We run machining plants and still load most of our lathes by hand. We want a six-axis industrial robot arm for that work, and our own fitters will maintain and repair it.

1. Carry 7 kg at the tool flange, gripper included, with a reach of 930 mm from the base's vertical axis to the wrist centre. The flange must bear 210 N when a load is jerked upward.
2. Turn at 200°/s or more in the three main joints and 300°/s in the three wrist joints. The base must swing at least 150° each way.
3. Return to a taught point within ±0.1 mm.
4. Weigh no more than 55 kg, the limit of our workshop hoists.
5. Be no wider than 320 mm when facing its machine; it stands between door posts.
6. Fit our pedestals: four M10 on a 183 mm square, with 8 mm dowels at (74, 98) and (-74, -98) mm from the centre, x forward.
7. Take our grippers: six M4 on a 50 mm circle and a 10 mm centre pin. Bring a 4 mm air line to within 200 mm of the wrist centre.
8. Run from our 200 V cabinets, with 2,200 W of motors in all.
9. Live in coolant mist and chips, with nothing on the arm that can snag.
10. Hold its pose when the power fails, and restart without searching for zero.
11. If a joint overruns at full speed with its load, one cheap part may break and nothing else.
12. Let fitters change any motor or wearing drive part with hand tools, with the base on its pedestal.
13. We need 400 a year and aim at 15,000 dollars each. The maker is a machine builder with 80,000 dollars for tooling.

**Design reasoning**

**What full stretch asks**

Payload weight is 7 × 9.81 = 69 N. The jerk of 210 N is about three times that: the weight plus 2 g. With links of 447 and 473 mm and an elbow offset of 98, the reach is 447 + √(473² + 98²) = 930 mm. The flange lies 120 further out, so the payload alone puts 69 × 1.05 = 72 N m on the shoulder. I estimate the arm's own weight at another 103, so J2 must hold 175 N m. No other joint holds as much.

**Getting the shoulder between the door posts**

| Choice | Option | Result |
|---|---|---|
| J2 motor | outside a cheek | 130 mm of motor sticks out on one side, toward a door post |
| | **inside the shoulder drum, in line with its gear** | 286 mm over the covers |
| Arm joints | links side by side | load hangs off one side of the gear; cables would need a hollow gear |
| | **forks, carried on both sides** | gear on one side, hollow stub and ball bearing on the other; cables pass the stub |
| Reducers | planetary, 3 arcmin of play | 0.9 mm at the flange: misses ±0.1 mm |
| | **strain wave units** | practically no play, and a crossed roller bearing built in |
| Links | milled from solid | the upper arm needs a block of about 178 × 177 × 609 mm, or 52 kg |
| | die cast | twelve dies, far beyond 80,000 dollars |
| | **sand cast, seats milled** | patterns and core boxes suit 400 a year |

The price aim and the tooling limit settle the last choice. The mass limit settles the metal. Motors and gears weigh about 21 kg of an estimated 46. If 20 kg of the rest were iron instead of aluminium, it alone would weigh 54 kg.

**Six drives from 2,200 W**

Two 750 W, one 400 W and three 100 W motors use the allowance exactly. Each has a spring-applied brake and a multi-turn absolute encoder, which a battery in the base backs up.

| Axis | Motor, total ratio | Holding / rated, N m | With 210 N / peak, N m |
|---|---|---|---|
| J1 | 750 W, belt, 100:1 | none / 153 | see below / 395 |
| J2 | 750 W, direct, 120:1 | 175 / 178 | 323 / 459 |
| J3 | 400 W, belt, 100:1 | 70 / 82 | 155 / 178 |
| J4 | 100 W, belt, 80:1 | 9 / 18 | 26 / 54 |
| J5 | 100 W, belt, 81:1 | 9 / 16 | 26 / 37 |
| J6 | 100 W, direct, 50:1 | see below / 11 | see below / 33 |

The own weights in these sums are estimates. J1 carries no weight. The stretched arm and load have an inertia of about 15 kg m², which 395 N m accelerates at 26 rad/s², so J1 reaches 300°/s in 0.2 s at best. J6 can hold a load whose centre lies 11 / 69 = 0.16 m off its axis, and bear the 210 N at 33 / 210 = 0.16 m.

The J2 output is held by eight M10 screws on a 55 mm circle. At peak each must pass 459 / (8 × 0.0275) = 2.1 kN by friction. At a friction of 0.15 that takes 14 kN of clamping. An M10 of class 8.8 gives about 29, or 18 at the low end of a torque wrench's scatter.

Only the gear's bearing locates each forked joint along its axis. At J2 and J3 the support bearing's inner ring slides on a stub whose neck has 0.3 mm of play in its bore. The bearing centres the stub before its screws are tightened.

**Cables with no outside**

Hoses strapped outside would snag, so harness and air line run inside. J1 and J4 have hollow gears, with their motors beside them on belts. An aluminium tube, screwed to the gear's output, keeps the leads off each spinning input shaft. The leads are rated for 360° of twist a metre, which sets their free lengths:

- J1: 170° over 485 mm, or 350° a metre.
- J3: 130° over 380 mm, or 342.
- J4: 165° over 555 mm, or 297.

At J5 the leads wind like a clock spring outside the end of the hollow stub. The air port is on top of the forearm, 155 mm behind the wrist centre.

**Overruns that break something cheap**

J1 has a tempered steel pin with a polyurethane bush, which meets a lug in the turret at ±171.4°. The drive's peak gives 395 / 0.094 = 4.2 kN. On a 38 mm lever and a Ø15 shank that is 480 MPa, which the pin survives, as tempered 42CrMo4 this thin yields at about 900. In a crash it bends over in its slot at about 13 kN.

J2 meets nylon blocks at 121° and -121.5°. J3 has a pin in a groove with a nylon block at each end, at -131° and 76°. The blocks are crushed and replaced. With J4 turned 45° to 135°, the forearm touches the upper arm at 80.5° of J3, so a block at 81° would come half a degree too late. The block gives 3.7° in a crash, which ends at 76 + 3.7 = 79.7°. The controller halts J3 at 75°.

**Pieces and how they are made**

| Pieces | Material | Process |
|---|---|---|
| Links, covers, caps | aluminium A356, T6 | sand cast, milled, painted |
| J2 stub, J5 input shaft | steel C45 | turned; shaft hardened at its seal land and ground |
| J2 hub, J3 and J5 stubs, J4 shaft, tool flange | aluminium 7075-T6 | turned, drilled |
| Hollow pulleys, cable tubes, J5 bearing cap, J6 adapter | aluminium 6061-T6 | turned; pulley teeth milled |
| Motor plates, connector plate | steel S235 | laser-cut, tapped; J1 plate bent |
| Bottom plate | steel DC01 | laser-cut |
| Stop pins | 42CrMo4 | turned, tempered, ground |
| Stop blocks | PA6 | turned or milled |
| J2 harness guide | PA6 | injection-moulded |
| Gaskets | NBR | die-cut |
| Encoder board | FR4 | etched, populated |

Castings have 5 mm walls, covers 4 mm. Both get 1° of draft and 2 mm of stock on milled faces. The shoulder cover and the forearm cover are symmetrical, so one pattern of each serves both sides.

Motors, gears, bearings, belts, seals, sockets and the keyed pulleys are bought. Gaskets close the covers. Lip seals close J1, J3 and J4, and sealed bearings close the hollow sides of J2, J3 and J5.

**Building it, and getting back in**

1. Screw the turret to the J1 gear and set both on the base.
2. Lower the upper arm with its J2 gear into the turret. Add motor, hub and stub from the sides.
3. Lower the elbow into the arm's fork, then add the J3 drive and the J4 motor.
4. Build forearm, wrist and J4 gear on the bench and slide them into the elbow.
5. Lay the harness, join the earth leads and close the covers.

The J1 motor leaves through the rear opening, J3 and J5 from under side covers, and J4 through the elbow cap. J6 comes out after the tool flange and its gear. For J2 the arm is slung and the hub removed, because the hub covers the screw in the motor's shaft. Before the J3, J4 or J5 motor or its belt is loosened, the links beyond it are slung or propped, because the brake is in the motor.

**Check against the brief**

1. Reach: met, 930 mm. Payload: to be tested. On estimated masses J2 has only 2 % in hand with 7 kg at the flange's face, so a load centred more than about 40 mm beyond the flange exceeds its continuous rating at full stretch. Its mean torque over your cycles, with your grippers, must be worked out before release. Held still at the flange's centre, the 210 N is within every joint's peak torque. If the arm itself makes the jerk at full stretch, its own inertia of about 15 − 7 × 1.05² = 7.3 kg m² adds 7.3 × 19.6 / 1.05 = 136 N m. That takes J2 to all of its 459. At J3 the links beyond it, which weigh in at about 29 N m, add at least 29 × 2 × 0.447 / 1.05 = 25 N m. That makes 180 against a peak of 178, a miss, so stronger gears or lighter links must be worked out for both joints.
2. Swing: met, ±170°. Speed: to be tested under load. The gearing gives at least 240°/s in the main joints and 375°/s in the wrist, with motors at up to 5,050 rpm. Their rated speed is lower: 750 W / 2.39 N m = 314 rad/s, or 3,000 rpm. J2 needs 200 / 6 × 120 = 4,000 rpm for its 200°/s, so the torque left there must be read from the motors' curves.
3. Repeatability: to be tested.
4. Mass: to be weighed, 46 kg estimated.
5. Width: met, 286 mm.
6. Pedestal: met, four 11 mm holes on a 183 mm square and reamed 8 mm holes at (74, 98) and (-74, -98).
7. Gripper and air: met, six M4 on a 50 mm circle round a 10 mm hole, port 165 mm from the wrist centre. There are no spare signal wires to the tool.
8. Supply: met, 2,200 W at 200 V.
9. Mist and chips: sealing to be tested. Outside, there are only the supply plugs and hose at the base's rear, and the gripper's own hose from the air port, which must be kept short.
10. Power failure: brakes and battery provided; holding and restart to be tested.
11. Overrun: missed in part. J1 to J3 are to be crash-tested, and the arm's web behind J2's front block may yield at its corners. J4 to J6 have no stops, so an overrun of J4 or J5 can tear the harness, and one of J6 the gripper's own hose. J4 and J5 each need a stop with a cheap part that gives, its size to be worked out. A range of ±190° would rule out any fixed stop, as none lets a joint turn 380°. The controller therefore keeps J4 within ±165°, which leaves 30° for its stop, or 26 mm at a radius of 50. J6 can do without, as that hose is the one cheap part that may break. The web must be thickened to bear the 50 kN that crushes J2's block; by how much is to be worked out.
12. Repair: every motor has a way out, to be tested with the harness in place. Wearing parts missed in part: the J1 and J4 belts encircle the harness, whose contacts must first be pulled, and the J1, J2 and J4 gears and several bearings and seals come out only after the next link is taken off. With the base on its pedestal, the screws under the J1 gear and its pulley can be reached only through the rear opening, which is to be tried. Will you accept pulling contacts for all these parts, as the harness runs through the links' joints too, slinging the arm for the J2 motor, and lifting off a link with your hoist for the gears, bearings and seals?
13. Cost: not costed; both the 15,000 dollars and the 80,000 for tooling need quotes first. Sand castings, catalogue drives, repeated motor sizes and shared covers serve it.

Two more weak spots remain. Some leads bend at only about two diameters near their plugs; flexible leads want at least four, so these loops must be widened. The large castings have places that freeze last, so the first ones should be X-rayed there.

The model that follows doesn't yet have the stops for J4 and J5 and the thicker web named under 11, nor the wider loops, nor the stronger gears or lighter links named under 1. All of these hold up its release, and so does your answer under 12.

design.py (build123d, millimetres) builds the pieces and their assembly, and ends with product, the parts list, where each made piece names the folder of its shop programs. Its other words: bodies: what moves as one, the first standing still; joins: how the copies of a body hold; joints: a tree, each at 0 in the pose drawn; stops: copies that meet at the end of a range; couples: gears, screws, belts and cables; cables: drawn only; order: each copy with the way it comes from, and how far; show: about six seconds of the product at work; stands: false if it is held, hung or bolted down; mounted: what a wall, door or bench holds; yearly: how many are made in a year; spec: the ratings, loads, sizes and flows of such a product; drives: what moves each axis; tools: tool points with their payload. Part 1 of 5:

FILE: design.py
"""Six-axis industrial arm, 7 kg at 930 mm: sand-cast links, AC servos, toothed belts and strain wave gears."""

from collections import namedtuple
from functools import cache
from math import acos, asin, atan2, cos, degrees, hypot, pi, radians, sin, sqrt, tan

from build123d import *


# ---------------------------------------------------------------- axes
J2_HEIGHT = 386
ARM_LENGTH = 447
ELBOW_OFFSET = 98
FOREARM_LENGTH = 473
FLANGE_FACE = 120

# ---------------------------------------------------------------- castings and screws in general
WALL, COVER_WALL = 5, 4
# The corners of cores and screw bosses are drawn without the foundry's fillets
STOCK = 2  # machining stock
DRAFT = tan(radians(1))
LEAD = 0.5  # lead-in chamfers
LIP_EDGE = 2  # radius on the front lips of the turret's recess and the arm's fork
END_GAP = 0.5  # where a cover's end meets a step: both are milled, the end in one set-up with the screw holes
GASKET_SHEET, GASKET = 1, 0.8  # as cut, as squeezed
PLAY, SLIDE, SNUG = 0.04, 0.03, 0.004  # comes off a pilot; play of a bearing ring that slides; grip of a small bearing's inner ring on a journal ground to k5
GRIPS = {"6822": 0.06, "6814": 0.03, "6811": 0.03}  # of the support bearings' outer rings: N7, but P7 where motors warm the seat (J2, J5), which outgrows that only above 60 C
END_PLAY = 0.5  # a support bearing's inner ring slides on its stub, so only the gear's own bearing locates a joint along its axis
FLOAT = 0.3  # round a stub's neck: the bearing centres the stub before its screws are tightened
PITCH = {3: 0.5, 4: 0.7, 5: 0.8, 6: 1, 8: 1.25, 10: 1.5}
CLEAR = {3: 3.4, 4: 4.5, 5: 5.5, 6: 6.6, 8: 9, 10: 11}
HEAD = {3: 5.5, 4: 7, 5: 8.5, 6: 10, 8: 13, 10: 16}  # ISO 4762
BOLT_HEAD = {5: 8}  # ISO 4017
SOCKET = {3: 2.5, 4: 3, 5: 4, 6: 5, 8: 6, 10: 8}
COUNTERBORE = {3: 6, 4: 8, 5: 10, 10: 17}
WASHER = {4: (4.3, 9, 0.8), 5: (5.3, 10, 1)}  # ISO 7089
SERRATED = {3: (3.2, 6, 0.4), 4: (4.3, 8, 0.5)}  # DIN 6798 A, pressed flat
KEY = {8: (3, 1.4), 10: (3, 1.4), 14: (5, 2.3), 19: (6, 2.8)}  # DIN 6885: shaft: width, depth in the hub
NICK = 0.8  # depth of a 90 degree index line
GAUGE, GAUGE_HOLE, GAUGE_DEPTH = 14, 3, 3  # a gauge with two pins drops into the pair of holes across J1, J2, J3 or J4 only at zero
Bolts = namedtuple("Bolts", "circle count size start", defaults=[0])

# ---------------------------------------------------------------- bought drives, at their catalogue sizes
Motor = namedtuple("Motor", "side corner pilot bolts flange stator brake length shaft shaft_length")
MOTOR_750 = Motor(80, 102, 70, Bolts(90, 4, 5, 45), 7, 76, 110, 130, 19, 30)
MOTOR_400 = Motor(60, 80, 50, Bolts(70, 4, 5, 45), 5, 62, 92, 112, 14, 25)
MOTOR_100 = Motor(40, 54, 30, Bolts(46, 4, 4, 45), 5, 46, 68, 96, 8, 25)
MOTOR_PILOT = 3
PLUGS = {"power": (12, 10, 12), "encoder": (10, 8, 9)}  # angle plugs: length and width of the socket, height over it
PLUG_BOOT, PLUG_LATCH = 5, 0.5
TAIL_SOCKETS, TAIL_SOCKET_HEIGHT = {"power": 9, "encoder": -9}, 5  # the 400 W motor has them side by side on its tail, so that it passes its opening plugged
SHAFT_TAPS = {8: (3, 8), 14: (5, 12), 19: (6, 15)}  # shaft: thread and depth in its end
Cup = namedtuple("Cup", "outer flange body length boss case_bolts out_bolts out_depth")
J2_GEAR = Cup(138, 12, 113, 57, 80, Bolts(125, 12, 6, 15), Bolts(55, 8, 10), 18)
J3_GEAR = Cup(107, 8, 86, 46, 64, Bolts(96, 12, 4, 15), Bolts(42, 8, 8), 14)
J6_GEAR = Cup(79, 8, 63, 38, 38, Bolts(71, 8, 3, 22.5), Bolts(27, 6, 5, 30), 9)
Hat = namedtuple("Hat", "outer flange body length flange_bolts face_bolts pilot shaft bore reach")
J1_GEAR = Hat(142, 25, 122, 45, Bolts(132, 12, 5, 15), Bolts(100, 12, 5, 15), 70, 45, 36, 18)
J4_GEAR = Hat(90, 22, 70, 42, Bolts(84, 12, 3, 15), Bolts(62, 12, 3, 15), 46, 30, 21, 19)
J5_GEAR = Hat(80, 11.5, 62, 21.5, Bolts(74, 8, 3, 22.5), Bolts(27, 8, 4), 0, 0, 10, 0)
J2_PILOT, J2_PILOT_DEPTH, J2_PLUG = 26, 5, 6.5  # the bore through the output, and the cap that seals it
WAVE_WEBS = {J2_GEAR: 5, J6_GEAR: 2.5}  # these hubs are screwed against the end of the motor's shaft
J5_WAVE, J5_MOUTH = (6.5, 17.4), 16.6  # where a hat unit's wave generator lies; the bore of the J5 circular spline
DOWELS = {"J1": (5, 16), "J4": (3, 14)}  # ISO 2338; they clock the gears that are put in blind
DOWEL_GRIP = 0.02  # their holes go through, so an undersize dowel reamer makes them tight
DOWEL_PROUD, FLANGE_LEAD = 6, 1.5  # the flanges of these gears enter their lip seals on a chamfer
O_RING = 1.5
O_RING_BORES = {"J1": 82, "J2": 110, "J2 motor": MOTOR_750.pilot, "J4": 51, "J5": 18, "J5 cap": 50, "J6": 58, "J6 motor": MOTOR_100.pilot}
O_RING_DEPTH, O_RING_ROOM = 0.8 * O_RING, 2
BEARINGS = {"6822": (110, 140, 16), "6814": (70, 90, 10), "6811": (55, 72, 9), "6800": (10, 19, 5), "688": (8, 16, 5)}
SEALS = {"J1": (142, 160, 8), "J3": (86, 100, 7), "J4": (90, 105, 7), "J5": (10, 16, 4)}

# ---------------------------------------------------------------- belt stages
Tooth = namedtuple("Tooth", "pitch pitch_line groove depth tip back")  # groove: across its round bottom; tip: the radius where it opens
HTD_5M, HTD_3M, FLARE = Tooth(5, 0.57, 3.2, 2.2, 0.45, 1.5), Tooth(3, 0.38, 1.9, 1.28, 0.25, 1.1), 6
Pulley = namedtuple("Pulley", "tooth teeth width bore flanged", defaults=[False])  # one of each pair has both flanges; the other slides into the belt
PULLEYS = {"J1 motor": Pulley(HTD_5M, 32, 14, 19, True), "J1 gear": Pulley(HTD_5M, 40, 14, 35), "J3 motor": Pulley(HTD_5M, 20, 10, 14), "J3 gear": Pulley(HTD_5M, 25, 10, 14, True),
           "J4 motor": Pulley(HTD_3M, 30, 7, 8, True), "J4 gear": Pulley(HTD_3M, 48, 7, 20), "J5 motor": Pulley(HTD_3M, 30, 7, 8, True), "J5 gear": Pulley(HTD_3M, 24, 7, 10)}
PULLEY_HUB, PULLEY_RIM, PULLEY_RIM_RISE, PULLEY_RECESS = 7, 1, 2.5, 2
BELT_PLANES = {"J1": 172, "J3": 87.3, "J4": 46, "J5": 58}  # where the teeth begin, along each motor
BELT_WIDTHS = {"J1": 12, "J3": 9, "J4": 6, "J5": 6}
J1_CENTRES, J5_CENTRES = 84.8, 115.5  # belts 350-5M and 312-3M
J3_MOTOR, J3_MOTOR_LEAN = (-7.5, ARM_LENGTH - 143.5), 11  # x, z; belt 400-5M
J4_MOTOR = (-8, ELBOW_OFFSET - 57.3)  # y, z; belt 234-3M
PLATE, SLOT = 5, 3  # motor plates, and their travel for tension
J1_JACK, J1_POST = (-56, 52), 13  # two jack screws push against these posts of the base
J1_SLOTS = [(x, s * y) for x, y in (J1_JACK, (-38, 62)) for s in (-1, 1)]
TAB_X, TAB_WIDTH, TAB_HEIGHT, TAB_HOLE, JACK_LENGTH = 3, 12, 22, 16, 25  # the bent tabs that carry them
J3_SLOTS = [(u, v) for u in (-16, 16) for v in (-36.5, 36.5)]
J4_SLOTS = [(-40, 72), (-40, 86)]  # y, z
J5_SLOTS = [(u, v) for u in (-12, 10) for v in (-29, 29)]

# ---------------------------------------------------------------- turned pieces of the joints
Stub = namedtuple("Stub", "bearing neck neck_length flange flange_thick bore bolts")
J2_STUB = Stub("6822", 114, 14.5, 138, 5, 105, Bolts(126, 6, 5))
J3_STUB = Stub("6814", 74, 10, 98, 5, 62, Bolts(87, 6, 5))
J5_BEARING, J5_STUB_BORE, J5_STUB_LENGTH, J5_STUB_BOLTS = "6811", 36, 16, Bolts(46.5, 3, 4, 30)  # this stub turns with the wrist, and so with the plugs in it
J5_STUB_COLLAR = 59  # stands over the inner ring only
SNAP_RING, SNAP_GROOVE, SNAP_GAP = (2.8, 1.5), (73.4, 1.6), 14  # SB 72: width and thickness; its groove's diameter and width. It holds the J5 bearing's outer ring on its shoulder
HUB_FLANGE, HUB_THICK, HUB_WEB, HUB_BOLTS = 114, 9, 14, Bolts(96, 8, 8, 22.5)
SHAFT_CUP, SHAFT_WALL, SHAFT_PILOT, SHAFT_BORE, SHAFT_BOLTS = 74, 8, 40, 32, Bolts(60, 8, 5, 22.5)
Tube = namedtuple("Tube", "outer bore length flange bolts spigot")
J1_TUBE, J4_TUBE = Tube(33, 30, 81, 62, Bolts(52, 3, 3), J1_GEAR.shaft), Tube(18.4, 16, 71, 44, Bolts(36, 3, 3), J4_GEAR.shaft)
TUBE_FLANGE, TUBE_SPIGOT = 3, 3
J5_SHAFT_START, J5_SHAFT_END, J5_COLLAR, J5_COLLAR_THICK, J5_KEYS, KEY_LENGTH = 23, 72, 12.5, 3, (40, 64), 8
E_CLIP, WAVE_WASHER, WAVE_GAP = (8, 16, 1), (12.2, 15.8, 0.2), 1  # DIN 6799: groove, outside, thickness; the washer lies under the tip bearing's outer ring
CAP_RIM, CAP_FLANGE, CAP_PILOT, CAP_BOSS, CAP_HEIGHT, CAP_NOTCH = 82, 3.5, 3, 26, 8, 21
ADAPTER, ADAPTER_THICK, ADAPTER_SEAT, ADAPTER_GAP, ADAPTER_BOLTS = 62, 6.5, 64, 0.2, Bolts(50, 4, 3)

# ---------------------------------------------------------------- cable ties with an eye
TIE_WIDTH, TIE_THICK, TIE_POST, TIE_THREAD = 3.6, 1.2, 10, 5
Tie = namedtuple("Tie", "radius twisted")  # twisted: the cables run along the screw, not across it
TIES = {"Base": Tie(10.8, False), "Turret": Tie(10.8, True), "Arm": Tie(9, False), "Elbow": Tie(9, False), "Forearm": Tie(11.7, False), "Prong": Tie(4.8, False), "Wrist": Tie(4.8, False)}
STRAP_AT, STRAP_CORNER = -93, (16.5, 43.2)  # along y, round the J2 motor's brake and the harness under it
GUIDE_WALL, GUIDE_ENDS, GUIDE_STRAP_AT, GUIDE_DRAFT = 1.5, (-102, -48), -50, tan(radians(0.55))  # a sleeve on the J2 motor keeps the harness off the stub; along y
GUIDE_NOTCH = (54, 7)  # width and depth; it leaves the power plug and its lead free
COUPLER = (8.5, 32)  # five lie in the forearm's tie, and part the wrist's leads from the harness

# ---------------------------------------------------------------- base (origin: on the floor, on J1)
FOOT, FOOT_THICK, FOOT_CORNER, FOOT_BLEND = 224, 20, 20, 7
FOOT_BOLTS, FOOT_BOLT_HOLE = 183, 11  # for M10
FOOT_DOWEL, FOOT_DOWEL_HOLE = (74, 98), 8
FOOT_RELIEF, FOOT_RELIEF_DEPTH = 116, 2
BASE_TOP = 216
COLUMN = [(111.5, -15), (110.5, 12), (108, 34), (105, 75), (104, 120), (105.5, 170), (109, BASE_TOP), (110.5, BASE_TOP + 16)]  # radius, height
REAR_HALF, REAR_BOTTOM, REAR_TOP, REAR_CORNERS, REAR_CROWN, REAR_BLEND = 77, 15, 203, (40, 32), 11, 12
REAR_SEAM, REAR_END = -147, -172
REAR_SCREWS = [(y, z) for y in (-66, 66) for z in (62, 145)]
MARK_WIDTH, MARK_END, MARK_BLEND = 12, -142, 4  # zero marks of J1
BASE_MARK = [(MARK_END, 199), (MARK_END, BASE_TOP + 1.5), (-104, BASE_TOP + 1.5), (-104, 199)]
# The J1 stop: a tempered pin beside the neck meets a lug in the turret's skirt. It bears the drive's peak at 480 MPa. In a crash it bends over in its slot,
# at 13 kN, and takes up the loaded arm's 207 J in 9 degrees of J1; it is then renewed.
J1_STOP, J1_END = 94, 171.4  # radius; where the lug meets the bush
J1_PIN, J1_PIN_SEAT, J1_PIN_FREE, J1_PIN_HEAD, J1_PIN_GRIP = 15, 44, 31, (12, 15), 0.03
J1_STOP_BUSH = (16, 14, 11.7)  # outside, length, bore
J1_SLOT, J1_SLOT_DEPTH, J1_SLOT_SWING, J1_BOSS = 16, 26, 13, (76, 34, 18)  # the boss: its inner face, and its half widths round the slot and at its foot
J1_LUG = [(6, 89), (6, 97), (15, 106)]  # half width and radius
NECK, NECK_TOP, NECK_BORE = 170, 234, 150
DECK, DECK_UNDER, J1_PLATE_SEAT = 202, 192, 162
FLOOR_OPENING, FLOOR_PLATE, FLOOR_RECESS, FLOOR_SHEET, FLOOR_BOLTS = 184, 209, 7, 1.5, Bolts(198, 4, 4, 45)
PANEL, PANEL_CENTRE, PANEL_SHEET, PANEL_WINDOW = (104, 146), 108, 4, (84, 126)  # the connector plate
PANEL_CORNER = 7
PANEL_SCREWS = [(u, v) for u in (-47, 47) for v in (-58, 0, 58)]
Socket = namedtuple("Socket", "place hole flange bolts")  # MIL-DTL-26482, shells 22 and 16
POWER, SIGNAL = Socket(Pos(-22, -44), 35, 39.7, Bolts(44.9, 4, 3, 45)), Socket(Pos(26, -11), 25.5, 31, Bolts(34.8, 4, 3, 45))  # 20 of finger room between the plugs
SOCKET_FLANGE, SOCKET_BACK = 2.4, 14
BOARD, BOARD_CENTRE, BOARD_THICK, BOARD_SCREWS, STANDOFF = (78, 56), (0, 33), 1.6, [(u, v) for u in (-35, 35) for v in (-24, 24)], 10
HOLDER, BATTERY_CENTRE, BATTERY_SCREWS = (54, 17, 11.5), (4.4, -28), 60
CELL, CELL_HEIGHT = (14.5, 50.5), 9  # IEC ER14505
EARTH_SCREWS, AIR_INLET, AIR_HOLE = [(-22, -9), (-22, -19)], (29, -53), 11
BASE_EARTH = (0, -72)  # a boss under the deck

# ---------------------------------------------------------------- turret (origin: on J2)
TURRET_BOTTOM = -166
CHEEK_RADIUS, CHEEK_INNER, CHEEK_FACE = 89, 78.5, 115.2  # the cast cheeks stand 3 from the drum
TURRET_ROWS = [  # height, half depth, half width, the corner's two radii
    (TURRET_BOTTOM - 5, 110.5, 110.5, 109, 109), (-150, 110, 110.5, 108, 108.5), (-136, 108, 112, 100, 106), (-124, 101, 113.5, 80, 98), (-108, 88, 114, 52, 82),
    (-88, 76, 114, 26, 52), (-68, 74.5, 114, 14, 32), (-46, 79.5, 114, 8, 16), (-24, 85.7, 114, 6, 9), (-12, 88.2, 114, 5.3, 7.5), (0, CHEEK_RADIUS, 114, 5, 7)]
RECESS_FLOOR, RECESS_SIDE = -139, -78  # the trough that the arm swings in: its floor, and where its sides turn upright. Its lip lies low, for the front buffer's stroke
RIDGE_TOP, RIDGE_SIDES = -99, {1: (30, 22.5), -1: (60, 21)}  # the floor rises over the J1 gear: radius of its crest and slope, to the front and to the rear
# The front stop of J2: a nylon block on the ridge's front slope, 1.2 clear of the arm at 120 degrees. The drive's peak puts 10 MPa on it.
# In a crash it is upset at 50 kN, and takes up the loaded arm's 132 J in 2.4 degrees, before the castings meet; it is then renewed.
J2_PAD, J2_PAD_FOOT, J2_PAD_AT, J2_PAD_LEAN = (30, 14.3), 2, (26, -44), 20  # diameter and height; the foot that centres it; down the slope, across; it meets the arm flat
J2_PAD_POCKET = (34, 10)  # wider than the block, which must bulge
# The rear stop of J2: a taller nylon block on the rear slope, beside the far cheek. In a crash its neck is upset before the castings meet; it is then renewed.
J2_BUFFER, J2_BUFFER_FOOT, J2_BUFFER_AT, J2_BUFFER_LEAN = (16, 41), 12, (70, 38), 28  # the neck's diameter and the whole height; the foot that steadies it; down the slope, across; it meets the arm flat
J2_BUFFER_POCKET = (24, 4)
J2_ENDS = (-121.5, 121)  # where the arm meets the buffers
HARNESS_LEVEL, TUNNEL_HALF, TURRET_EARTH = -114, 60, (45, -72)
FRONT_LUG = [(105, TURRET_BOTTOM + 1), (128, TURRET_BOTTOM + 2), (128, -151), (110, -141.5), (105, -141)]
REAR_LUG = [(-105, TURRET_BOTTOM + 0.5), (MARK_END, TURRET_BOTTOM + 1), (MARK_END, -156), (-122, -146), (-105, -141)]
SKIRT_BORE, SKIRT_TOP, TURRET_FLOOR, TURRET_HOLE = 208, -144, -129, 110
CHEEK_FLOOR, CHEEK_SEAT, CHEEK_BOSS, CHEEK_RIM = 84.5, 90, 142, 5
CHEEK_FEED = -30  # above this height each cheek's floor is as thick as its boss, so that boss and wall are fed as one
SHOULDER_RIM, SHOULDER_FLAT, SHOULDER_DEPTH = (85, 55, 82), (53, 44, 11), 27  # upper radius, lower radius, drop of the lower centre
SHOULDER_SCREWS = [(63, 47, 37), (-63, 47, 143), (63, -55, -21), (-63, -55, 201), (0, -130, 270)]  # x, z, way of the pocket
SCALLOP, SHOULDER_LAND = 14, 4  # the pockets of the M4 cover screws

# ---------------------------------------------------------------- upper arm (origin: on J2)
DRUM_RADIUS, DRUM_HALF, DRUM_BLEND = 88.5, 75.5, 8
ELBOW_RADIUS, ELBOW_HALF = 73, 64
ARM_ROWS = [  # height, front, rear, half width, the corner's two radii
    (12, 84.5, -76, 61, 14, 14), (34, 82, -74, 61, 14, 14), (54, 79, -68, 61, 14, 14), (69, 76.5, -59, 61, 14, 14), (82, 74, -49, 61, 14, 14), (97, 71, -40, 61, 14, 14),
    (110, 68.5, -33, 61.5, 14, 14), (125, 65.5, -28.5, 62, 14, 15), (145, 62, -26.5, 63.5, 14, 16), (170, 57, -27.5, 67, 15, 18), (198, 51.5, -31, 73, 16, 21),
    (229, 45.5, -35, 82, 17, 27), (259, 40, -38.5, 93, 18, 33), (288, 34.5, -43.5, 103, 19, 37), (317, 29, -49.5, 110, 20, 38), (345, 25, -55, 115, 20, 37),
    (358, 25, -58.5, 117, 20, 35), (372, 30, -62.5, 118.5, 20, 32), (384, 39, -65.5, 119.5, 21, 29), (396, 52, -68.5, 120, 21, 26), (412, 64, -71, 120, 22, 23),
    (430, 71, -72.5, 120, 22, 21), (ARM_LENGTH, ELBOW_RADIUS, -ELBOW_RADIUS, 120, 22, 21)]
FORK_INNER, FORK_FLOOR, FORK_CORNER = 67, 355, 15  # the cast prongs stand 3 from the elbow
FORK_LIP, FORK_DROP, FORK_SLOPE = 22, 11, 10  # behind its lip the floor falls away from the elbow's back
ARM_SEAT, ARM_COVER_TAIL, ARM_LAND = 83, 248, 18  # where the arm covers part from the arm
ARM_COVER_SCREWS = [(0, 513, 90), (63, 467, 18), (-63, 467, 162), (22, 380, -38), (-55, 384, 195)]  # x, z, way of the pocket
J2_GEAR_SEAT, J2_WEB, J2_MOTOR_SEAT, J3_SEAT = 17, 12.5, 3, 74  # along y
DRUM_MOUTH, J2_WEB_RECESS, TOOLING_HOLE = 158, 107, 6.6
NEAR_WEB, WEB_WINDOW, WEB_WINDOW_AT = ((78, 246), (FORK_INNER, 372)), (26, 70), (-6, 292)  # y, z of its ends: it carries the shear past the cover's opening
# The J3 stop: a tempered pin in the near prong runs in a groove of the elbow, with a nylon block in each end. The drive's peak puts 21 MPa on a block and 90 on the pin.
# In a crash the block is upset at 15 kN, and takes up the loaded forearm's 52 J in 3.7 degrees, before the links meet; it is then renewed.
J3_STOP, J3_STOP_ANGLE, J3_STOP_PAD = 61, 35, 48  # radius; angle behind the lowest point; width of the pad that ties its seat to the rear wall
J3_PIN, J3_PIN_GRIP, J3_PIN_TIP, J3_PIN_HEAD, J3_PIN_THREAD = 18, 0.04, 14, (22, 3), (6, 10)  # the thread is for pulling it
J3_ENDS, J3_GROOVE, J3_GROOVE_DEPTH = (-131, 76), 16, 12  # where the pin meets the blocks; with J4 turned, the forearm touches the arm at 80.5
J3_BUFFER_REACH, J3_BUFFER_NEST, GLUE_LINE = 20, 4, 0.1  # degrees from the pin to the centre of the groove's end; depth of the hollow that fits the pin
STOP_WEBS = [  # outline in x and y, height, thickness: they back the walls that meet the buffers of J2, and reach from corner to corner
    ([(80, 70), (80, -70), (-50, -70), (44, -40), ("arc", 57, -27), (44, -14), (0, 10), (0, 70)], 88, 12),  # front, notched for the harness
    ([(-35, -70), (-35, 70), (60, 70)], 139, 8)]  # rear
BELT_RELIEF = 3.5  # what is left of the far cover's boss beside the belt, from the screw's axis
FLUTE, FLUTE_DEPTH = 5, 1.2  # radius; it runs on from the upper front screw's pocket across cover and prong
ARM_CROWN = 0.012  # front and back are slightly crowned, for the draft of the covers

# ---------------------------------------------------------------- elbow housing (origin: on J3)
NOSE_RADIUS, NOSE_HALF_WIDTH, NOSE_HALF_HEIGHT = 68, 63, 56  # a circle with four flats
NOSE_FACE = 148.5
COLLAR_RADIUS, COLLAR_LENGTHS, COLLAR_RAMP = 59.5, (14, 38), 20  # the swelling round the J4 seal
BACK_CENTRE, BACK_RADIUS, BACK_EDGE = (52, 27), 129, 15
GUSSET = [(39, 14), (45, 15), (51, 14), (56, 10), (60, 3)]  # y and radius of the blend between nose and drum, which runs out toward the sides
CAP_CENTRE, CAP_SLOPE, CAP_ENDS, CAP_LAND = (-19, 102), 45, (-77.5, 71.5), 4  # the cap's seat
CAP_SCREWS = [(55, 25, 0), (55, -25, 0), (6, 55, 90), (6, -55, -90), (-63, 27, 180)]  # up the slope, across, way of the pocket
J3_WALL_INNER = 26
J3_RIM, J3_RIM_HEIGHT = 74, 2  # it centres the J3 gear's output, and is faced to run 1 from the gear's case
J4_WALL, J4_PLATE_SEAT = (60, 70), 37

# ---------------------------------------------------------------- forearm (origin: the wrist centre)
FOREARM_ROOT = NOSE_FACE + 1 - FOREARM_LENGTH
FOREARM_STEP = -306  # where the covers begin
FOREARM_SEAT = 49.6
PRONG_RADIUS = 48.5
FOREARM_ROWS = [  # x, half height, half width of the flat top, half height at the seat
    (FOREARM_STEP - 4, 55.7, 37, 45), (-270, 55.4, 42, 50), (-240, 54.8, 45, 52.6), (-176, 53.4, 46, 51.9), (-105, 51.6, 46, 50.3), (-37, 49.4, 46, 48.3), (0, PRONG_RADIUS, 46, 47.5)]
GAP_HALF, GAP_END, PRONG_BOSS = 41, -87, 32
ROOT_WALL, PRONG_SEAT, PRONG_SHOULDER, J5_PLATE_SEAT = 12, 38, 35, 40
FOREARM_COVER = [  # x, half height, half height of the flat, depth, fullness
    (FOREARM_STEP + END_GAP, 45.5, 25, 12.6, 0.3), (-270, 50, 25, 12.6, 0.4), (-235, 52.4, 24, 13, 0.5), (-176, 51.7, 22, 18, 0.55), (-105, 50.1, 20, 25, 0.62),
    (-37, 48.1, 17.5, 30.4, 0.68), (0, 47.3, 17, 30.6, 0.68)]
FOREARM_SCREWS = [(-299, 30, 180), (-299, -30, 180), (-235, 47, 90), (-235, -47, -90), (-135, 45.5, 90), (-135, -45.5, -90), (-34, 43.5, 90), (-34, -43.5, -90), (43.5, 0, 0)]
PRONG_SCREWS = FOREARM_SCREWS[6:8]  # tapped through: the prong is too thin for a blind hole
FOREARM_SCALLOP, FOREARM_LAND = 12, 4
PAD_X, PAD_SIZE, PAD_TOP = -155, 20, 58  # the pad carries the air port for the tool

# ---------------------------------------------------------------- wrist body and flange (origin: the wrist centre)
WRIST_RADIUS, WRIST_HALF, WRIST_FACE = 45, 31, 72
WRIST_FLAT, WRIST_SHOULDER = 21, 33  # half width of the flat top; where the sides end
WRIST_NOSE, WRIST_NOSE_START, WRIST_NOSE_EDGE = 78, 52, 4
WRIST_ROOM, WRIST_OPENING = 21.5, 38
WRIST_RECESS = WRIST_HALF - 3  # its wall centres the J5 gear on the tip bearing's seat, which is bored in the same set-up
TIP_BOSS, TIP_BOSS_FACE = 30, 19.5  # inside, under the tip bearing
INDEX_PAD, INDEX_TOP, INDEX_SIDES = (17, 9), 49.5, (25, 37.5)  # the pads of the J5 index line, on the wrist body and on the far prong
TOOL_FLANGE, TOOL_FLANGE_THICK, TOOL_CENTRE_HOLE, TOOL_BOLTS = 60, 11, 10, Bolts(50, 6, 4)
TOOL_HUB, TOOL_HUB_LENGTH = 46, 2.5  # it reaches over the J6 gear's output, inside the ring of screw heads, and centres the flange on a land 3 long


# ================================================================ sketches and features
ADD, CUT, KEEP = Mode.ADD, Mode.SUBTRACT, Mode.INTERSECT
ON_FLOOR = (Align.CENTER, Align.CENTER, Align.MIN)
FACING = {"+X": Rot(0, 90, 0), "-X": Rot(0, -90, 0), "+Y": Rot(-90, 0, 0), "-Y": Rot(90, 0, 0), "+Z": Rot(0, 0, 0), "-Z": Rot(180, 0, 0)}
SIDES = ((1, "+Y"), (-1, "-Y"))
ORIGIN = Location()


def at(way, x=0, y=0, z=0):
    """A place whose z axis points that way."""
    return Pos(x, y, z) * FACING[way]


def ring(place, diameter, count, start=0, z=0):
    """Places on a bolt circle."""
    return [place * Rot(0, 0, start + 360 * k / count) * Pos(diameter / 2, 0, z) for k in range(count)]


def bolt_circle(place, bolts, z=0):
    return ring(place, bolts.circle, bolts.count, bolts.start, z)


def disc(places, diameter, z0, z1, mode=ADD):
    """A round boss or hole from z0 to z1 at each place."""
    with Locations(*[p * Pos(0, 0, z0) for p in (places if isinstance(places, list) else [places])]):
        Cylinder(diameter / 2, z1 - z0, align=ON_FLOOR, mode=mode)


def block(xs, ys, zs, mode=ADD, place=ORIGIN):
    with Locations(place * Pos(sum(xs) / 2, sum(ys) / 2, sum(zs) / 2)):
        Box(abs(xs[1] - xs[0]), abs(ys[1] - ys[0]), abs(zs[1] - zs[0]), mode=mode)


def path(points):
    """A closed sketch. A corner is (u, v); ("arc", u, v) is a point that the way to the next corner bends through."""
    edges, last, through = [], points[0], None
    for point in [*points[1:], points[0]]:
        if point[0] == "arc":
            through = point[1:]
            continue
        edges.append(Edge.make_three_point_arc(last, through, point) if through else Edge.make_line(last, point))
        last, through = point, None
    return Face(Wire(edges))


def both_sides(half):
    """A half outline that begins and ends on u = 0 or beside it, completed by its mirror image."""
    return [*half, *[(*p[:-2], -p[-2], p[-1]) for p in reversed(half) if p[-2] != 0]]


def turn(profile, mode=ADD, place=ORIGIN):
    """Revolves (radius, height) points about the place's z axis."""
    revolve(place * (Plane.XZ * path(profile)), Axis(place.position, Plane(place).z_dir), mode=mode)


def across(outline, y0, y1, mode=ADD):
    """Extrudes an (x, z) sketch along y."""
    extrude(Pos(0, y0, 0) * (Plane.XZ * outline), y1 - y0, dir=(0, 1, 0), mode=mode)


def along(outline, x0, x1, mode=ADD):
    """Extrudes a (y, z) sketch along x."""
    extrude(Plane.YZ.offset(x0) * outline, x1 - x0, dir=(1, 0, 0), mode=mode)


def polar(radius, angle, u=0, v=0):
    return (u + radius * cos(radians(angle)), v + radius * sin(radians(angle)))


def row_at(rows, x):
    """The row at x, on curves that pass through the given rows and never overshoot them."""
    k = max(0, min(len(rows) - 2, sum(r[0] <= x for r in rows) - 1))
    rate = lambda i, j: (rows[i + 1][j] - rows[i][j]) / (rows[i + 1][0] - rows[i][0])

    def slope(i, j):
        p, q = rate(max(i - 1, 0), j), rate(min(i, len(rows) - 2), j)
        return 2 * p * q / (p + q) if p * q > 0 else 0

    h = rows[k + 1][0] - rows[k][0]
    t = (x - rows[k][0]) / h
    return (x, *[(1 + 2 * t) * (1 - t) ** 2 * rows[k][j] + t * (1 - t) ** 2 * h * slope(k, j) + t * t * (3 - 2 * t) * rows[k + 1][j] + t * t * (t - 1) * h * slope(k + 1, j)
                 for j in range(1, len(rows[0]))])


def even(rows, count):
    """Rows at even steps: a loft through uneven sections bulges."""
    return [row_at(rows, rows[0][0] + (rows[-1][0] - rows[0][0]) * k / (count - 1)) for k in range(count)]


def corner(start, tip, end):
    """A quarter of an ellipse."""
    return Edge.make_bezier(start, tip, end, weights=[1, sqrt(0.5), 1])


def crowned(x, half, rise):
    """From (x, -half) to (x, half); its middle stands out by rise."""
    return Edge.make_bezier((x, -half), (x + 2 * rise, 0), (x, half)) if rise else Edge.make_line((x, -half), (x, half))


def rounded_section(front, rear, half, deep, wide, lean=None, crown=0):
    """An oblong in (x, y) with corners of two radii. With lean its sides fall away from x = 0, for draft."""
    rise = crown * (half - wide)
    front, rear, deep = front - rise / 2, rear + rise / 2, deep - rise / 2
    a, b = half - (front - deep) * (lean or 0), half + (rear + deep) * (lean or 0)
    edges = [crowned(front, a - wide, rise), crowned(rear, b - wide, -rise)]
    for s in (1, -1):
        side = [(front - deep, s * a), *([] if lean is None else [(0, s * half)]), (rear + deep, s * b)]
        edges += [corner((front, s * (a - wide)), (front, s * a), side[0]), *map(Edge.make_line, side, side[1:]), corner(side[-1], (rear, s * b), (rear, s * (b - wide)))]
    return Face(Wire(edges))


def rounded_wheel(radius, half, deep, wide, crown=0):
    """The profile of a wheel with round edges, for a half turn about y."""
    rise = crown * (half - wide)
    radius, deep = radius - rise / 2, deep - rise / 2
    back = [(radius - deep, -half), (0, -half), (0, half), (radius - deep, half)]
    return Face(Wire([*map(Edge.make_line, back, back[1:]), corner(back[-1], (radius, half), (radius, half - wide)),
                      crowned(radius, half - wide, rise), corner((radius, wide - half), (radius, -half), back[0])]))


def oblong(width, height, radius):
    u, v = width / 2 - radius, height / 2 - radius
    return path([p for k, (a, b) in enumerate(((u, v), (-u, v), (-u, -v), (u, -v))) for p in (polar(radius, 90 * k, a, b), ("arc", *polar(radius, 90 * k + 45, a, b)), polar(radius, 90 * k + 90, a, b))])


def teardrop(upper, lower, drop):
    """Two circles and their tangents; the lower one lies at (0, -drop)."""
    a = -degrees(asin((upper - lower) / drop))
    return path([polar(upper, a), ("arc", 0, upper), polar(upper, 180 - a), polar(lower, 180 - a, 0, -drop), ("arc", 0, -drop - lower), polar(lower, a, 0, -drop)])


def pocket_shape(width, length=20):
    """Round at the screw, open toward +x."""
    return path([(0, width / 2), ("arc", -width / 2, 0), (0, -width / 2), (length, -width / 2), (length, width / 2)])


def roof_outline(reach, stock):
    return path(both_sides([(0, stock + reach * DRAFT), (reach + 30, stock - 30 * DRAFT), (reach + 30, 70)]))


def roof(place, reach, length=200, stock=STOCK):
    """Cuts a face that will be machined down to its stock, with draft both ways from the parting; the place's x is the pull."""
    extrude(place * (Plane.XZ * roof_outline(reach, stock)), length, both=True, mode=CUT)


def lug(outline, width, skin):
    """A rib on the middle plane, thinner toward its tip, and blended into a wall at that distance from the axis."""
    root, tip = min(abs(x) for x, _ in outline), max((x for x, _ in outline), key=abs)
    with BuildPart() as rib:
        across(path(outline), -width, width)
        centre = (width / 2 + 1 + MARK_BLEND, skin + MARK_BLEND)
        plan = [(width / 2 - 0.5, abs(tip) + 1), *[(*bend, *polar(MARK_BLEND, angle, *centre)) for *bend, angle in ((184,), ("arc", 225), (265,))], (centre[0], root - 1)]
        extrude(Rot(0, 0, -90 * tip / abs(tip)) * path(both_sides(plan)), 300, both=True, mode=KEEP)
    return rib.part


def spots(place, screws, z=0):
    """The places of a cover's screws; x is the way of each pocket."""
    return [place * Pos(u, v, z) * Rot(0, 0, way) for u, v, way in screws]


# Machined features. Each opens along the z axis of its place.
Flat = namedtuple("Flat", "note place xs ys depth walls", defaults=[""])  # a face at z = 0; walls: the limits that stand, as "x0 y1"
Seat = namedtuple("Seat", "note place d depth raw kind island", defaults=["", 0])  # a round recess over z = 0, round a cored hole; kind: "fit", "bore" (a fit, through), "through" or "back"
Holes = namedtuple("Holes", "note places d depth kind", defaults=["through"])  # down from z = 0; kind: "through", "ream", "blind", "sink", "tap" or "tap through"
Pockets = namedtuple("Pockets", "note places width depth")  # round a screw's head, open to the rim
Slot = namedtuple("Slot", "note place length width depth radius", defaults=[0])  # down from z = 0, along x; with a radius it runs round z, and its length is an angle
Flank = namedtuple("Flank", "note place length depth")  # an upright face along x, down from z = 0; its stock lies on +y
Nick = namedtuple("Nick", "note place length")  # an index line along x, open at both ends


def drilled_depth(holes):
    return holes.depth + 3 * PITCH[holes.d]


def slot_shape(slot):
    half, r, end = slot.width / 2, slot.radius, slot.length
    if not r:
        return path([(0, half), ("arc", -half, 0), (0, -half), (end, -half), ("arc", end + half, 0), (end, half)])
    return path([(r - half, 0), ("arc", r, -half), (r + half, 0), ("arc", *polar(r + half, end / 2)), polar(r + half, end), ("arc", *polar(half, end + 90, *polar(r, end))), polar(r - half, end), ("arc", *polar(r - half, end / 2))])


def machine(cuts):
    """Cuts the features from the piece that is being built."""
    for cut in cuts:
        if isinstance(cut, Flat):
            block(cut.xs, cut.ys, (0, cut.depth), CUT, cut.place)
        elif isinstance(cut, Seat):
            r, below = cut.d / 2, -STOCK * (cut.kind in ("bore", "through"))
            mouth = [(r, cut.depth - LEAD), (r + LEAD + 0.2, cut.depth + 0.2)] if cut.kind in ("fit", "bore") else [(r, cut.depth)]
            turn([(cut.island / 2, below), (r, below), *mouth, (cut.island / 2, mouth[-1][1])], CUT, cut.place)
        elif isinstance(cut, Pockets):
            extrude([p * pocket_shape(cut.width) for p in cut.places], cut.depth, dir=Plane(cut.places[0]).z_dir, mode=CUT)
        elif isinstance(cut, Slot):
            extrude(cut.place * Pos(0, 0, 1) * slot_shape(cut), cut.depth + 1, dir=-Plane(cut.place).z_dir, mode=CUT)
        elif isinstance(cut, Flank):
            block((-cut.length / 2, cut.length / 2), (0, STOCK + 1), (-cut.depth, STOCK + 1), CUT, cut.place)
        elif isinstance(cut, Nick):
            extrude(cut.place * (Plane.YZ * path([(0, -NICK), (NICK + 1, 1), (-NICK - 1, 1)])), cut.length, dir=Plane(cut.place).x_dir, mode=CUT)
        else:
            disc(cut.places, cut.d, -cut.depth - 2 * (cut.kind in ("through", "ream", "tap through")), 1, CUT)
            if cut.kind == "tap":
                disc(cut.places, cut.d - PITCH[cut.d], -drilled_depth(cut), 0, CUT)


def clearance(note, place, bolts, depth):
    return Holes(note, bolt_circle(place, bolts), CLEAR[bolts.size], depth)


def tapped(note, place, bolts, depth, kind="tap"):
    return Holes(note, bolt_circle(place, bolts), bolts.size, depth, kind)


def support_seat(bearing, place, depth=0):
    """For the outer ring of a joint's support bearing; the place lies on its shoulder."""
    _, outside, width = BEARINGS[bearing]
    return Seat("support bearing", place, outside - GRIPS[bearing], depth or width, outside - 6, "fit")


def gauge_hole(*places):
    return Holes("zero gauge", list(places), GAUGE_HOLE, GAUGE_DEPTH, "blind")


def dowel_place(gear):
    return Pos(gear.face_bolts.circle / 2, 0)


QUARTER = Rot(0, 0, 90)


def tie_reach(name):
    return TIES[name].radius + TIE_THICK + 4


# Where the ties are screwed on, each in its casting's frame; x points to the loop.
TIE_SEATS = {"Base": at("-Z", 86, 0, 84) * Rot(0, 0, 180), "Turret": at("-Y", 0, -CHEEK_FLOOR, HARNESS_LEVEL) * Rot(0, 0, 235) * Pos(-tie_reach("Turret"), 0),
             "Arm": at("-Y", -2, -ARM_SEAT, 368) * Rot(0, 0, 180), "Elbow": at("-X", -15, -44, 57) * QUARTER,
             "Forearm": at("-Y", -206, -4, 32) * Rot(0, 0, -90), "Prong": at("-Y", -66, -FOREARM_SEAT, 36) * Rot(0, 0, -90),
             "Wrist": at("-Y", -J5_STUB_BOLTS.circle / 2, -WRIST_HALF - J5_STUB_LENGTH) * Rot(0, 0, -53)}
# Where the earth lugs are screwed on, each in its link's frame; x points along the lug. A second seat is for the lead that goes on to the next link.
EARTH_SEATS = {"Base": [at("-Z", *BASE_EARTH, J1_PLATE_SEAT)], "Turret": [at("-Y", TURRET_EARTH[0], -CHEEK_SEAT - 2, TURRET_EARTH[1]) * Rot(0, 0, -120)],
               "Arm": [at("-Y", -41, -ARM_SEAT, 366) * Rot(0, 0, -90), at("-Y", -29, -ARM_SEAT, 338) * QUARTER],
               "Elbow": [at("-X", 30, y, 139) * Rot(0, 0, 180) for y in (-8, 8)],
               "Forearm": [at("-Y", GAP_END - 1, -FOREARM_SEAT, z) * Rot(0, 0, way) for z, way in ((13, 160), (-2, 50))],
               "Wrist": [at("-Y", 0, -WRIST_HALF - J5_STUB_LENGTH, J5_STUB_BOLTS.circle / 2 - 0.5) * Rot(0, 0, 235)]}
EARTH_THREAD, EARTH_LUG = 8, 1  # depth; the lug's thickness


def wall_lug(seat, stock=0):
    """Leaves a lug on the wall for the screw of a tie or an earth lead."""
    extrude(seat * Pos(0, 0, stock) * Rot(0, 0, 180) * pocket_shape(TIE_POST, 22), TIE_POST + 2 * stock, dir=-Plane(seat).z_dir, mode=CUT)


def tie_hole(name):
    return Holes(name.lower() + " tie", [TIE_SEATS[name]], 3, TIE_THREAD, "tap")


def earth_hole(name):
    return Holes("earth screw", EARTH_SEATS[name], 4, EARTH_THREAD, "tap")


# ================================================================ base
def rear_section(inset=0, lift=0):
    """The rear housing across x: flat sides, round corners, a crowned roof and floor."""
    half = REAR_HALF - inset

    def crown(z, way, radius, rise):
        flat, centre = half - radius, z - way * (radius + rise)
        angle = 90 - degrees(asin(2 * rise * flat / (flat ** 2 + rise ** 2)))
        return [(half, centre), ("arc", *polar(radius, way * angle / 2, flat, centre)), polar(radius, way * angle, flat, centre), ("arc", 0, z)]

    upper, lower = crown(REAR_TOP - inset, 1, REAR_CORNERS[0] - inset, REAR_CROWN), crown(REAR_BOTTOM + inset + lift, -1, REAR_CORNERS[1] - inset + lift, REAR_CROWN / 3)
    mirrored = lambda points: [(*p[:-2], -p[-2], p[-1]) for p in points[:-1]]
    return path([*upper, *reversed(mirrored(upper)), *mirrored(lower), lower[-1], *reversed(lower[:-1])])


def column_profile():
    corners = [COLUMN[-1], (0, COLUMN[-1][1]), (0, COLUMN[0][1]), COLUMN[0]]
    return Plane.XZ * Face(Wire([Edge.make_spline(COLUMN), *map(Edge.make_line, corners, corners[1:])]))

@cache
def base_outside():
    with BuildPart() as base:
        revolve(column_profile(), Axis.Z)
        along(rear_section(), REAR_SEAM - 5, -30)
        fillet(base.edges(Select.NEW), REAR_BLEND)
        roof(at("+Z", z=BASE_TOP) * QUARTER, FOOT / 2)
        roof(at("-X", REAR_SEAM, 0, 100) * QUARTER, REAR_HALF)
        add(lug(BASE_MARK, MARK_WIDTH, 107))
        with BuildPart():
            disc(ORIGIN, NECK + 2 * STOCK, BASE_TOP, NECK_TOP + 5)
            roof(at("+Z", z=NECK_TOP) * QUARTER, NECK / 2)
        with BuildPart():
            extrude(Pos(0, 0, -5) * QUARTER * rounded_section(FOOT / 2, -FOOT / 2, FOOT / 2 + 0.8, FOOT_CORNER, FOOT_CORNER, DRAFT), 35, dir=(0, 0, 1))  # draft
            with BuildPart(mode=CUT):  # all above the plate, but for its blend into the column
                extrude(at("+Z", z=FOOT_THICK) * QUARTER * (Plane.XZ * roof_outline(FOOT_BOLTS / 2, 0)), 200, both=True)
                heel = row_at([p[::-1] for p in COLUMN], FOOT_THICK + FOOT_BLEND)[1] - 0.2
                centre = (heel + FOOT_BLEND, FOOT_THICK + FOOT_BLEND + 0.4)
                turn([(0, 10), (centre[0], 10), polar(FOOT_BLEND, -90, *centre), ("arc", *polar(FOOT_BLEND, -135, *centre)), (heel, centre[1]), (0, centre[1])], CUT)
        roof(at("-Z") * QUARTER, FOOT / 2)
    return base.part


J1_STOP_SEAT = at("+Z", 0, J1_STOP, BASE_TOP - J1_SLOT_DEPTH)
J1_GAUGE = BASE_TOP + 2  # midway between its holes


@cache
def base_room():
    inner = [(r - WALL - 0.5, z) for r, z in COLUMN[2:-1]]
    roof_height = BASE_TOP - WALL - 1
    with BuildPart() as room:
        turn([(0, -6), (FLOOR_OPENING / 2, -6), (FLOOR_OPENING / 2, FOOT_THICK - 2), *inner[:-1], (inner[-1][0] - 0.5, roof_height), (NECK_BORE / 2 + 8, roof_height),
              (NECK_BORE / 2 + 6, DECK_UNDER + 4), (62, DECK_UNDER + 4), (56, DECK_UNDER - STOCK), (J1_GEAR.pilot / 2 - STOCK, DECK_UNDER - STOCK), (J1_GEAR.pilot / 2 - STOCK, DECK + STOCK),
              (NECK_BORE / 2 - STOCK, DECK + STOCK), (NECK_BORE / 2 - STOCK, NECK_TOP + 6), (0, NECK_TOP + 6)])
        with BuildPart():
            along(rear_section(WALL), REAR_SEAM - 6, -50)
            disc(ORIGIN, NECK_BORE + 14, DECK_UNDER + 2, DECK + 20, CUT)
            disc(ORIGIN, 118, DECK_UNDER - 4, DECK, CUT)
            for y, z in REAR_SCREWS:
                extrude(at("+X", REAR_SEAM - 8, y, z) * Rot(0, 0, 90 if y > 0 else -90) * pocket_shape(12), 24, dir=(1, 0, 0), mode=CUT)
        disc([Pos(x, y) for x, y in [*J1_SLOTS, BASE_EARTH]], J1_POST, J1_PLATE_SEAT - STOCK, BASE_TOP - 2, CUT)
        (face, upper, lower), floor = J1_BOSS, J1_STOP_SEAT.position.Z
        across(path(both_sides([(upper, BASE_TOP), (upper, floor - WALL), (lower, floor - J1_PIN_SEAT)])), face, FOOT / 2, CUT)
        wall_lug(TIE_SEATS["Base"])
    return room.part


J1_PLATE_SCREWS = [at("-Z", x, y, J1_PLATE_SEAT) for x, y in J1_SLOTS]
FLOOR_SEAT = at("-Z", z=FLOOR_RECESS)
REAR_SEAT = at("-X", REAR_SEAM)
FOOT_REACH = (-FOOT / 2 - 3, FOOT / 2 + 3)
BASE_CUTS = [
    Flat("foot pads", at("-Z"), FOOT_REACH, FOOT_REACH, 4.5),
    Flat("relief along", at("-Z", z=FOOT_RELIEF_DEPTH), FOOT_REACH, (-FOOT_RELIEF / 2, FOOT_RELIEF / 2), FOOT_RELIEF_DEPTH + 0.1, "y0 y1"),
    Flat("relief across", at("-Z", z=FOOT_RELIEF_DEPTH), (-FOOT_RELIEF / 2, FOOT_RELIEF / 2), FOOT_REACH, FOOT_RELIEF_DEPTH + 0.1, "x0 x1"),
    Seat("recess for the bottom plate", FLOOR_SEAT, FLOOR_PLATE + 1, FLOOR_RECESS + 0.1, FLOOR_OPENING),
    Holes("motor plate boss", [p * Pos(0, 0, STOCK) for p in J1_PLATE_SCREWS], J1_POST + 1, STOCK, "sink"),
    Holes("motor plate", J1_PLATE_SCREWS, 5, 12, "tap"),
    Seat("earth boss", *EARTH_SEATS["Base"], 14.5, STOCK + 0.5, 0),
    earth_hole("Base"),
    tie_hole("Base"),
    tapped("bottom plate", FLOOR_SEAT, FLOOR_BOLTS, 8),
    Holes("foot bolts", ring(at("+Z", z=FOOT_THICK), FOOT_BOLTS * sqrt(2), 4, 45), FOOT_BOLT_HOLE, FOOT_THICK + STOCK),
    Holes("dowels", [at("-Z", s * FOOT_DOWEL[0], s * FOOT_DOWEL[1]) for s in (1, -1)], FOOT_DOWEL_HOLE, FOOT_THICK, "ream"),
    Seat("top of the neck", at("+Z", z=NECK_TOP), NECK + 8, 4.5, NECK_BORE - 2 * STOCK),
    Seat("rim and neck", at("+Z", z=BASE_TOP), 226, NECK_TOP - BASE_TOP + 1, NECK, island=NECK),
    Flat("zero mark", at("+Z", z=BASE_TOP), (BASE_MARK[0][0] - 2, -110), (-9, 9), 4),
    Seat("deck", at("+Z", z=DECK), NECK_BORE, NECK_TOP - DECK + 0.1, J1_GEAR.pilot - 2 * STOCK),
    Seat("seal bore", at("+Z", z=NECK_TOP - SEALS["J1"][2]), SEALS["J1"][1], SEALS["J1"][2], NECK_BORE, "fit"),
    Seat("gear pilot", at("+Z", z=DECK_UNDER), J1_GEAR.pilot, DECK - DECK_UNDER, J1_GEAR.pilot - 2 * STOCK, "bore"),
    Seat("seat of the gear screws", at("-Z", z=DECK_UNDER), 118, STOCK + 0.5, J1_GEAR.pilot, "back"),
    clearance("gear screws", at("+Z", z=DECK), J1_GEAR.face_bolts, DECK - DECK_UNDER),
    Holes("gear dowel", [at("+Z", z=DECK) * dowel_place(J1_GEAR)], DOWELS["J1"][0] - DOWEL_GRIP, DECK - DECK_UNDER, "ream"),
    Slot("slot for the stop pin", at("+Z", z=BASE_TOP) * Rot(0, 0, 90 - J1_SLOT_SWING), 2 * J1_SLOT_SWING, J1_SLOT, J1_SLOT_DEPTH, J1_STOP),
    Holes("stop pin", [J1_STOP_SEAT], J1_PIN, J1_PIN_SEAT, "ream"),
    gauge_hole(at("-X", MARK_END, 0, J1_GAUGE - GAUGE / 2)),
    Flat("rear face", REAR_SEAT, (REAR_BOTTOM - 2, REAR_TOP + 2), (-REAR_HALF - 2, REAR_HALF + 2), 4),
    Holes("rear cap", [at("-X", REAR_SEAM, y, z) for y, z in REAR_SCREWS], 4, 10, "tap")]


def make_base():
    with BuildPart() as base:
        add(base_outside())
        add(base_room(), mode=CUT)
        machine(BASE_CUTS)
    return base.part


# The rear cap's own frame: z runs back from its rim, x is the robot's height, y the robot's y.
REAR_CAP_DEPTH = REAR_SEAM - GASKET - REAR_END
REAR_CAP_HEADS = 16
PANEL_FRAME = Pos(PANEL_CENTRE, 0, REAR_CAP_DEPTH) * Rot(0, 0, -90)


def rear_cap_section(z, inset, lift):
    return Pos(0, 0, z) * Rot(0, 0, -90) * rear_section(inset, lift)


@cache
def rear_cap_outside():
    with BuildPart() as cap:
        loft([rear_cap_section(-STOCK, 0, 0), rear_cap_section(REAR_CAP_DEPTH - 4, 0.8, 4), rear_cap_section(REAR_CAP_DEPTH - 1, 3.5, 4.5)], ruled=True)
        loft([PANEL_FRAME * Pos(0, 0, z) * oblong(PANEL[0] + grow, PANEL[1] + grow, 8) for z, grow in ((-2, 3), (STOCK, 2))])
    return cap.part


@cache
def rear_cap_room():
    floor = REAR_CAP_DEPTH - 7
    with BuildPart() as room:
        loft([rear_cap_section(-STOCK - 1, COVER_WALL, 0), rear_cap_section(floor, COVER_WALL + 1.2, 4)], ruled=True)
        for y, z in REAR_SCREWS:
            loft([Pos(z, y, h) * Rot(0, 0, 90 if y > 0 else -90) * pocket_shape(w) for h, w in ((-STOCK - 2, 12.5), (floor + 1, 14))], mode=CUT)
        loft([PANEL_FRAME * Pos(0, 0, z) * oblong(PANEL_WINDOW[0] + grow, PANEL_WINDOW[1] + grow, 5) for z, grow in ((-8, 0.6), (STOCK + 1, 0))])
    return room.part


REAR_CAP_SCREWS = [Pos(z, y, REAR_CAP_HEADS) for y, z in REAR_SCREWS]
REAR_CAP_CUTS = [
    Flat("rim", at("-Z"), (REAR_BOTTOM - 2, REAR_TOP + 2), (-REAR_HALF - 2, REAR_HALF + 2), STOCK + 2),
    Holes("screws", [at("-Z", z, y) for y, z in REAR_SCREWS], CLEAR[4], REAR_CAP_HEADS),
    Flat("seat of the connector plate", PANEL_FRAME, (-PANEL[0] / 2 - 3, PANEL[0] / 2 + 3), (-PANEL[1] / 2 - 3, PANEL[1] / 2 + 3), STOCK + 0.5),
    Holes("screw heads", [Pos(z, y, REAR_CAP_DEPTH) for y, z in REAR_SCREWS], COUNTERBORE[4], REAR_CAP_DEPTH - REAR_CAP_HEADS, "sink"),
    Holes("connector plate", [PANEL_FRAME * Pos(u, v) for u, v in PANEL_SCREWS], 4, 7, "tap through")]


@cache
def make_rear_cap():
    with BuildPart() as cap:
        add(rear_cap_outside())
        add(rear_cap_room(), mode=CUT)
        machine(REAR_CAP_CUTS)
    return cap.part


# ================================================================ turret
def recess_section(grow):
    half, floor = CHEEK_INNER + grow, RECESS_FLOOR - grow
    side = Edge.make_bezier((half, RECESS_SIDE), (half, floor + 1), (half * 0.62, floor), (0, floor))
    other = Edge.make_bezier((0, floor), (-half * 0.62, floor), (-half, floor + 1), (-half, RECESS_SIDE))
    corners = [(-half, RECESS_SIDE), (-half, 120), (half, 120), (half, RECESS_SIDE)]
    return Face(Wire([side, other, *map(Edge.make_line, corners, corners[1:])]))


def ridge(inset, half, floor):
    """A round crest with two slopes, in (x, z)."""
    def side(way):
        radius, slope = RIDGE_SIDES[way]
        (u, v), (x, z) = [polar(radius - inset, 90 - share * slope, 0, RIDGE_TOP - radius) for share in (0.5, 1)]
        return [(way * half, floor), (way * half, z - (half - x) * tan(radians(slope))), (way * x, z), ("arc", way * u, v)]

    return path([*side(1), (0, RIDGE_TOP - inset), *reversed(side(-1))])


def on_ridge(way, run, y):
    radius, slope = RIDGE_SIDES[way]
    return Pos(0, y, RIDGE_TOP - radius) * Rot(0, way * slope, 0) * Pos(way * run, 0, radius)


@cache
def turret_recess(grow=0):
    """The gap of the fork and the trough under it; it opens both ways from the parting."""
    with BuildPart() as recess:
        loft([Plane.YZ.offset(x) * recess_section(grow + abs(x) * DRAFT) for x in (-130, 0, 130)], ruled=True)
        across(ridge(grow, 135, TURRET_BOTTOM), -120, 120, CUT)
    return recess.part


def shoulder_outline(inset=0):
    upper, lower, drop = SHOULDER_RIM
    return teardrop(upper - inset, lower - inset, drop)


@cache
def turret_outside():
    with BuildPart() as turret:
        loft([Pos(0, 0, z) * rounded_section(depth, -depth, *sizes) for z, depth, *sizes in even(TURRET_ROWS, 15)])
        revolve(rounded_wheel(*TURRET_ROWS[-1][1:]), Axis((0, 0, 0), (0, -1, 0)), 180)
        roof(at("-Z", z=TURRET_BOTTOM), TURRET_ROWS[0][1])
        with BuildPart():
            across(shoulder_outline(-0.3), -CHEEK_FACE - 5, CHEEK_FACE + 5)
            for side, way in SIDES:
                roof(at(way, 0, side * CHEEK_FACE), SHOULDER_RIM[0])
        add(turret_recess(), mode=CUT)
        fillet([e for e in turret.edges(Select.NEW) if e.center().X > 0 and e.center().Z < RECESS_SIDE], LIP_EDGE)
        add(lug(FRONT_LUG, MARK_WIDTH, 109))
        add(lug(REAR_LUG, MARK_WIDTH, 109))
    return turret.part


TURRET_SEAT = at("-Z", z=DECK + J1_GEAR.length - J2_HEIGHT)
CHEEK_HOLES = {1: J2_GEAR.boss, -1: J2_STUB.neck}
J2_GAUGE = (DRUM_HALF + CHEEK_INNER) / 2
J2_PAD_SEAT = Pos(on_ridge(1, *J2_PAD_AT).position) * Rot(0, J2_PAD_LEAN, 0)
J2_PAD_FLOOR = J2_PAD_SEAT * Pos(0, 0, -J2_PAD_POCKET[1])
J2_BUFFER_FLOOR = Pos(on_ridge(-1, *J2_BUFFER_AT).position) * Rot(0, -J2_BUFFER_LEAN, 0) * Pos(0, 0, -J2_BUFFER_POCKET[1])


@cache
def turret_room():
    seat = TURRET_SEAT.position.Z
    with BuildPart() as room:
        turn([(0, TURRET_BOTTOM - 6), (SKIRT_BORE / 2, TURRET_BOTTOM - 6), (SKIRT_BORE / 2, SKIRT_TOP - 4), (SKIRT_BORE / 2 - 4, SKIRT_TOP), (J1_GEAR.outer / 2 - STOCK, SKIRT_TOP),
              (J1_GEAR.outer / 2 - STOCK, seat - STOCK), (TURRET_HOLE / 2, seat - STOCK), (TURRET_HOLE / 2, TURRET_FLOOR + 2), (0, TURRET_FLOOR + 2)])
        with BuildPart():  # the harness crosses under the ridge into the cheeks
            across(ridge(WALL, TUNNEL_HALF, TURRET_FLOOR), -90, 90)
            disc(ORIGIN, SKIRT_BORE - 8, -150, 0, KEEP)
        x, y, _ = J2_PAD_FLOOR.position  # a boss carries the front buffer down to the gear's seat
        extrude(Pos(x, y, seat + STOCK) * pocket_shape(J2_PAD_POCKET[0] + 8, TUNNEL_HALF), RIDGE_TOP - seat, dir=(0, 0, 1), mode=CUT)
        for side, way in SIDES:
            with BuildPart():
                across(shoulder_outline(CHEEK_RIM), side * CHEEK_FLOOR, side * (CHEEK_FACE + 5.5))
                disc(at(way), CHEEK_BOSS, 0, CHEEK_SEAT + STOCK, CUT)
                block((-CHEEK_RADIUS, CHEEK_RADIUS), (0, side * (CHEEK_SEAT + STOCK)), (CHEEK_FEED, CHEEK_RADIUS), CUT)
                for u, v, turned in SHOULDER_SCREWS:
                    across(Pos(u, v) * Rot(0, 0, turned) * pocket_shape(11), side * (CHEEK_FACE - 15), side * 130, CUT)
                disc(at(way), CHEEK_HOLES[side] - 2 * STOCK, CHEEK_INNER - 1, CHEEK_SEAT + 4)
        disc(EARTH_SEATS["Turret"], 12, CHEEK_FLOOR - CHEEK_SEAT - 3, STOCK, CUT)
        extrude(Pos(0, 0, SKIRT_TOP + 2) * path(both_sides([(half, -radius) for half, radius in J1_LUG])), SKIRT_TOP + 0.5 - TURRET_BOTTOM, dir=(0, 0, -1), mode=CUT)
    return room.part


def shoulder_frame(side, y):
    """x across, y up, z out of the cheek."""
    return at("-Y", 0, -y) if side < 0 else at("+Y", 0, y) * Rot(0, 0, 180)


def in_tunnel(place):
    """Whether a hole there opens into the harness's way under the ridge."""
    x, y, _ = place.position
    return abs(x) < TUNNEL_HALF and hypot(x - J2_PAD_FLOOR.position.X, y - J2_PAD_FLOOR.position.Y) > J2_PAD_POCKET[0] / 2 + WALL


J1_OUTPUT_HOLES, J1_OUTPUT_THREAD = bolt_circle(TURRET_SEAT, J1_GEAR.flange_bolts), TURRET_FLOOR - TURRET_SEAT.position.Z
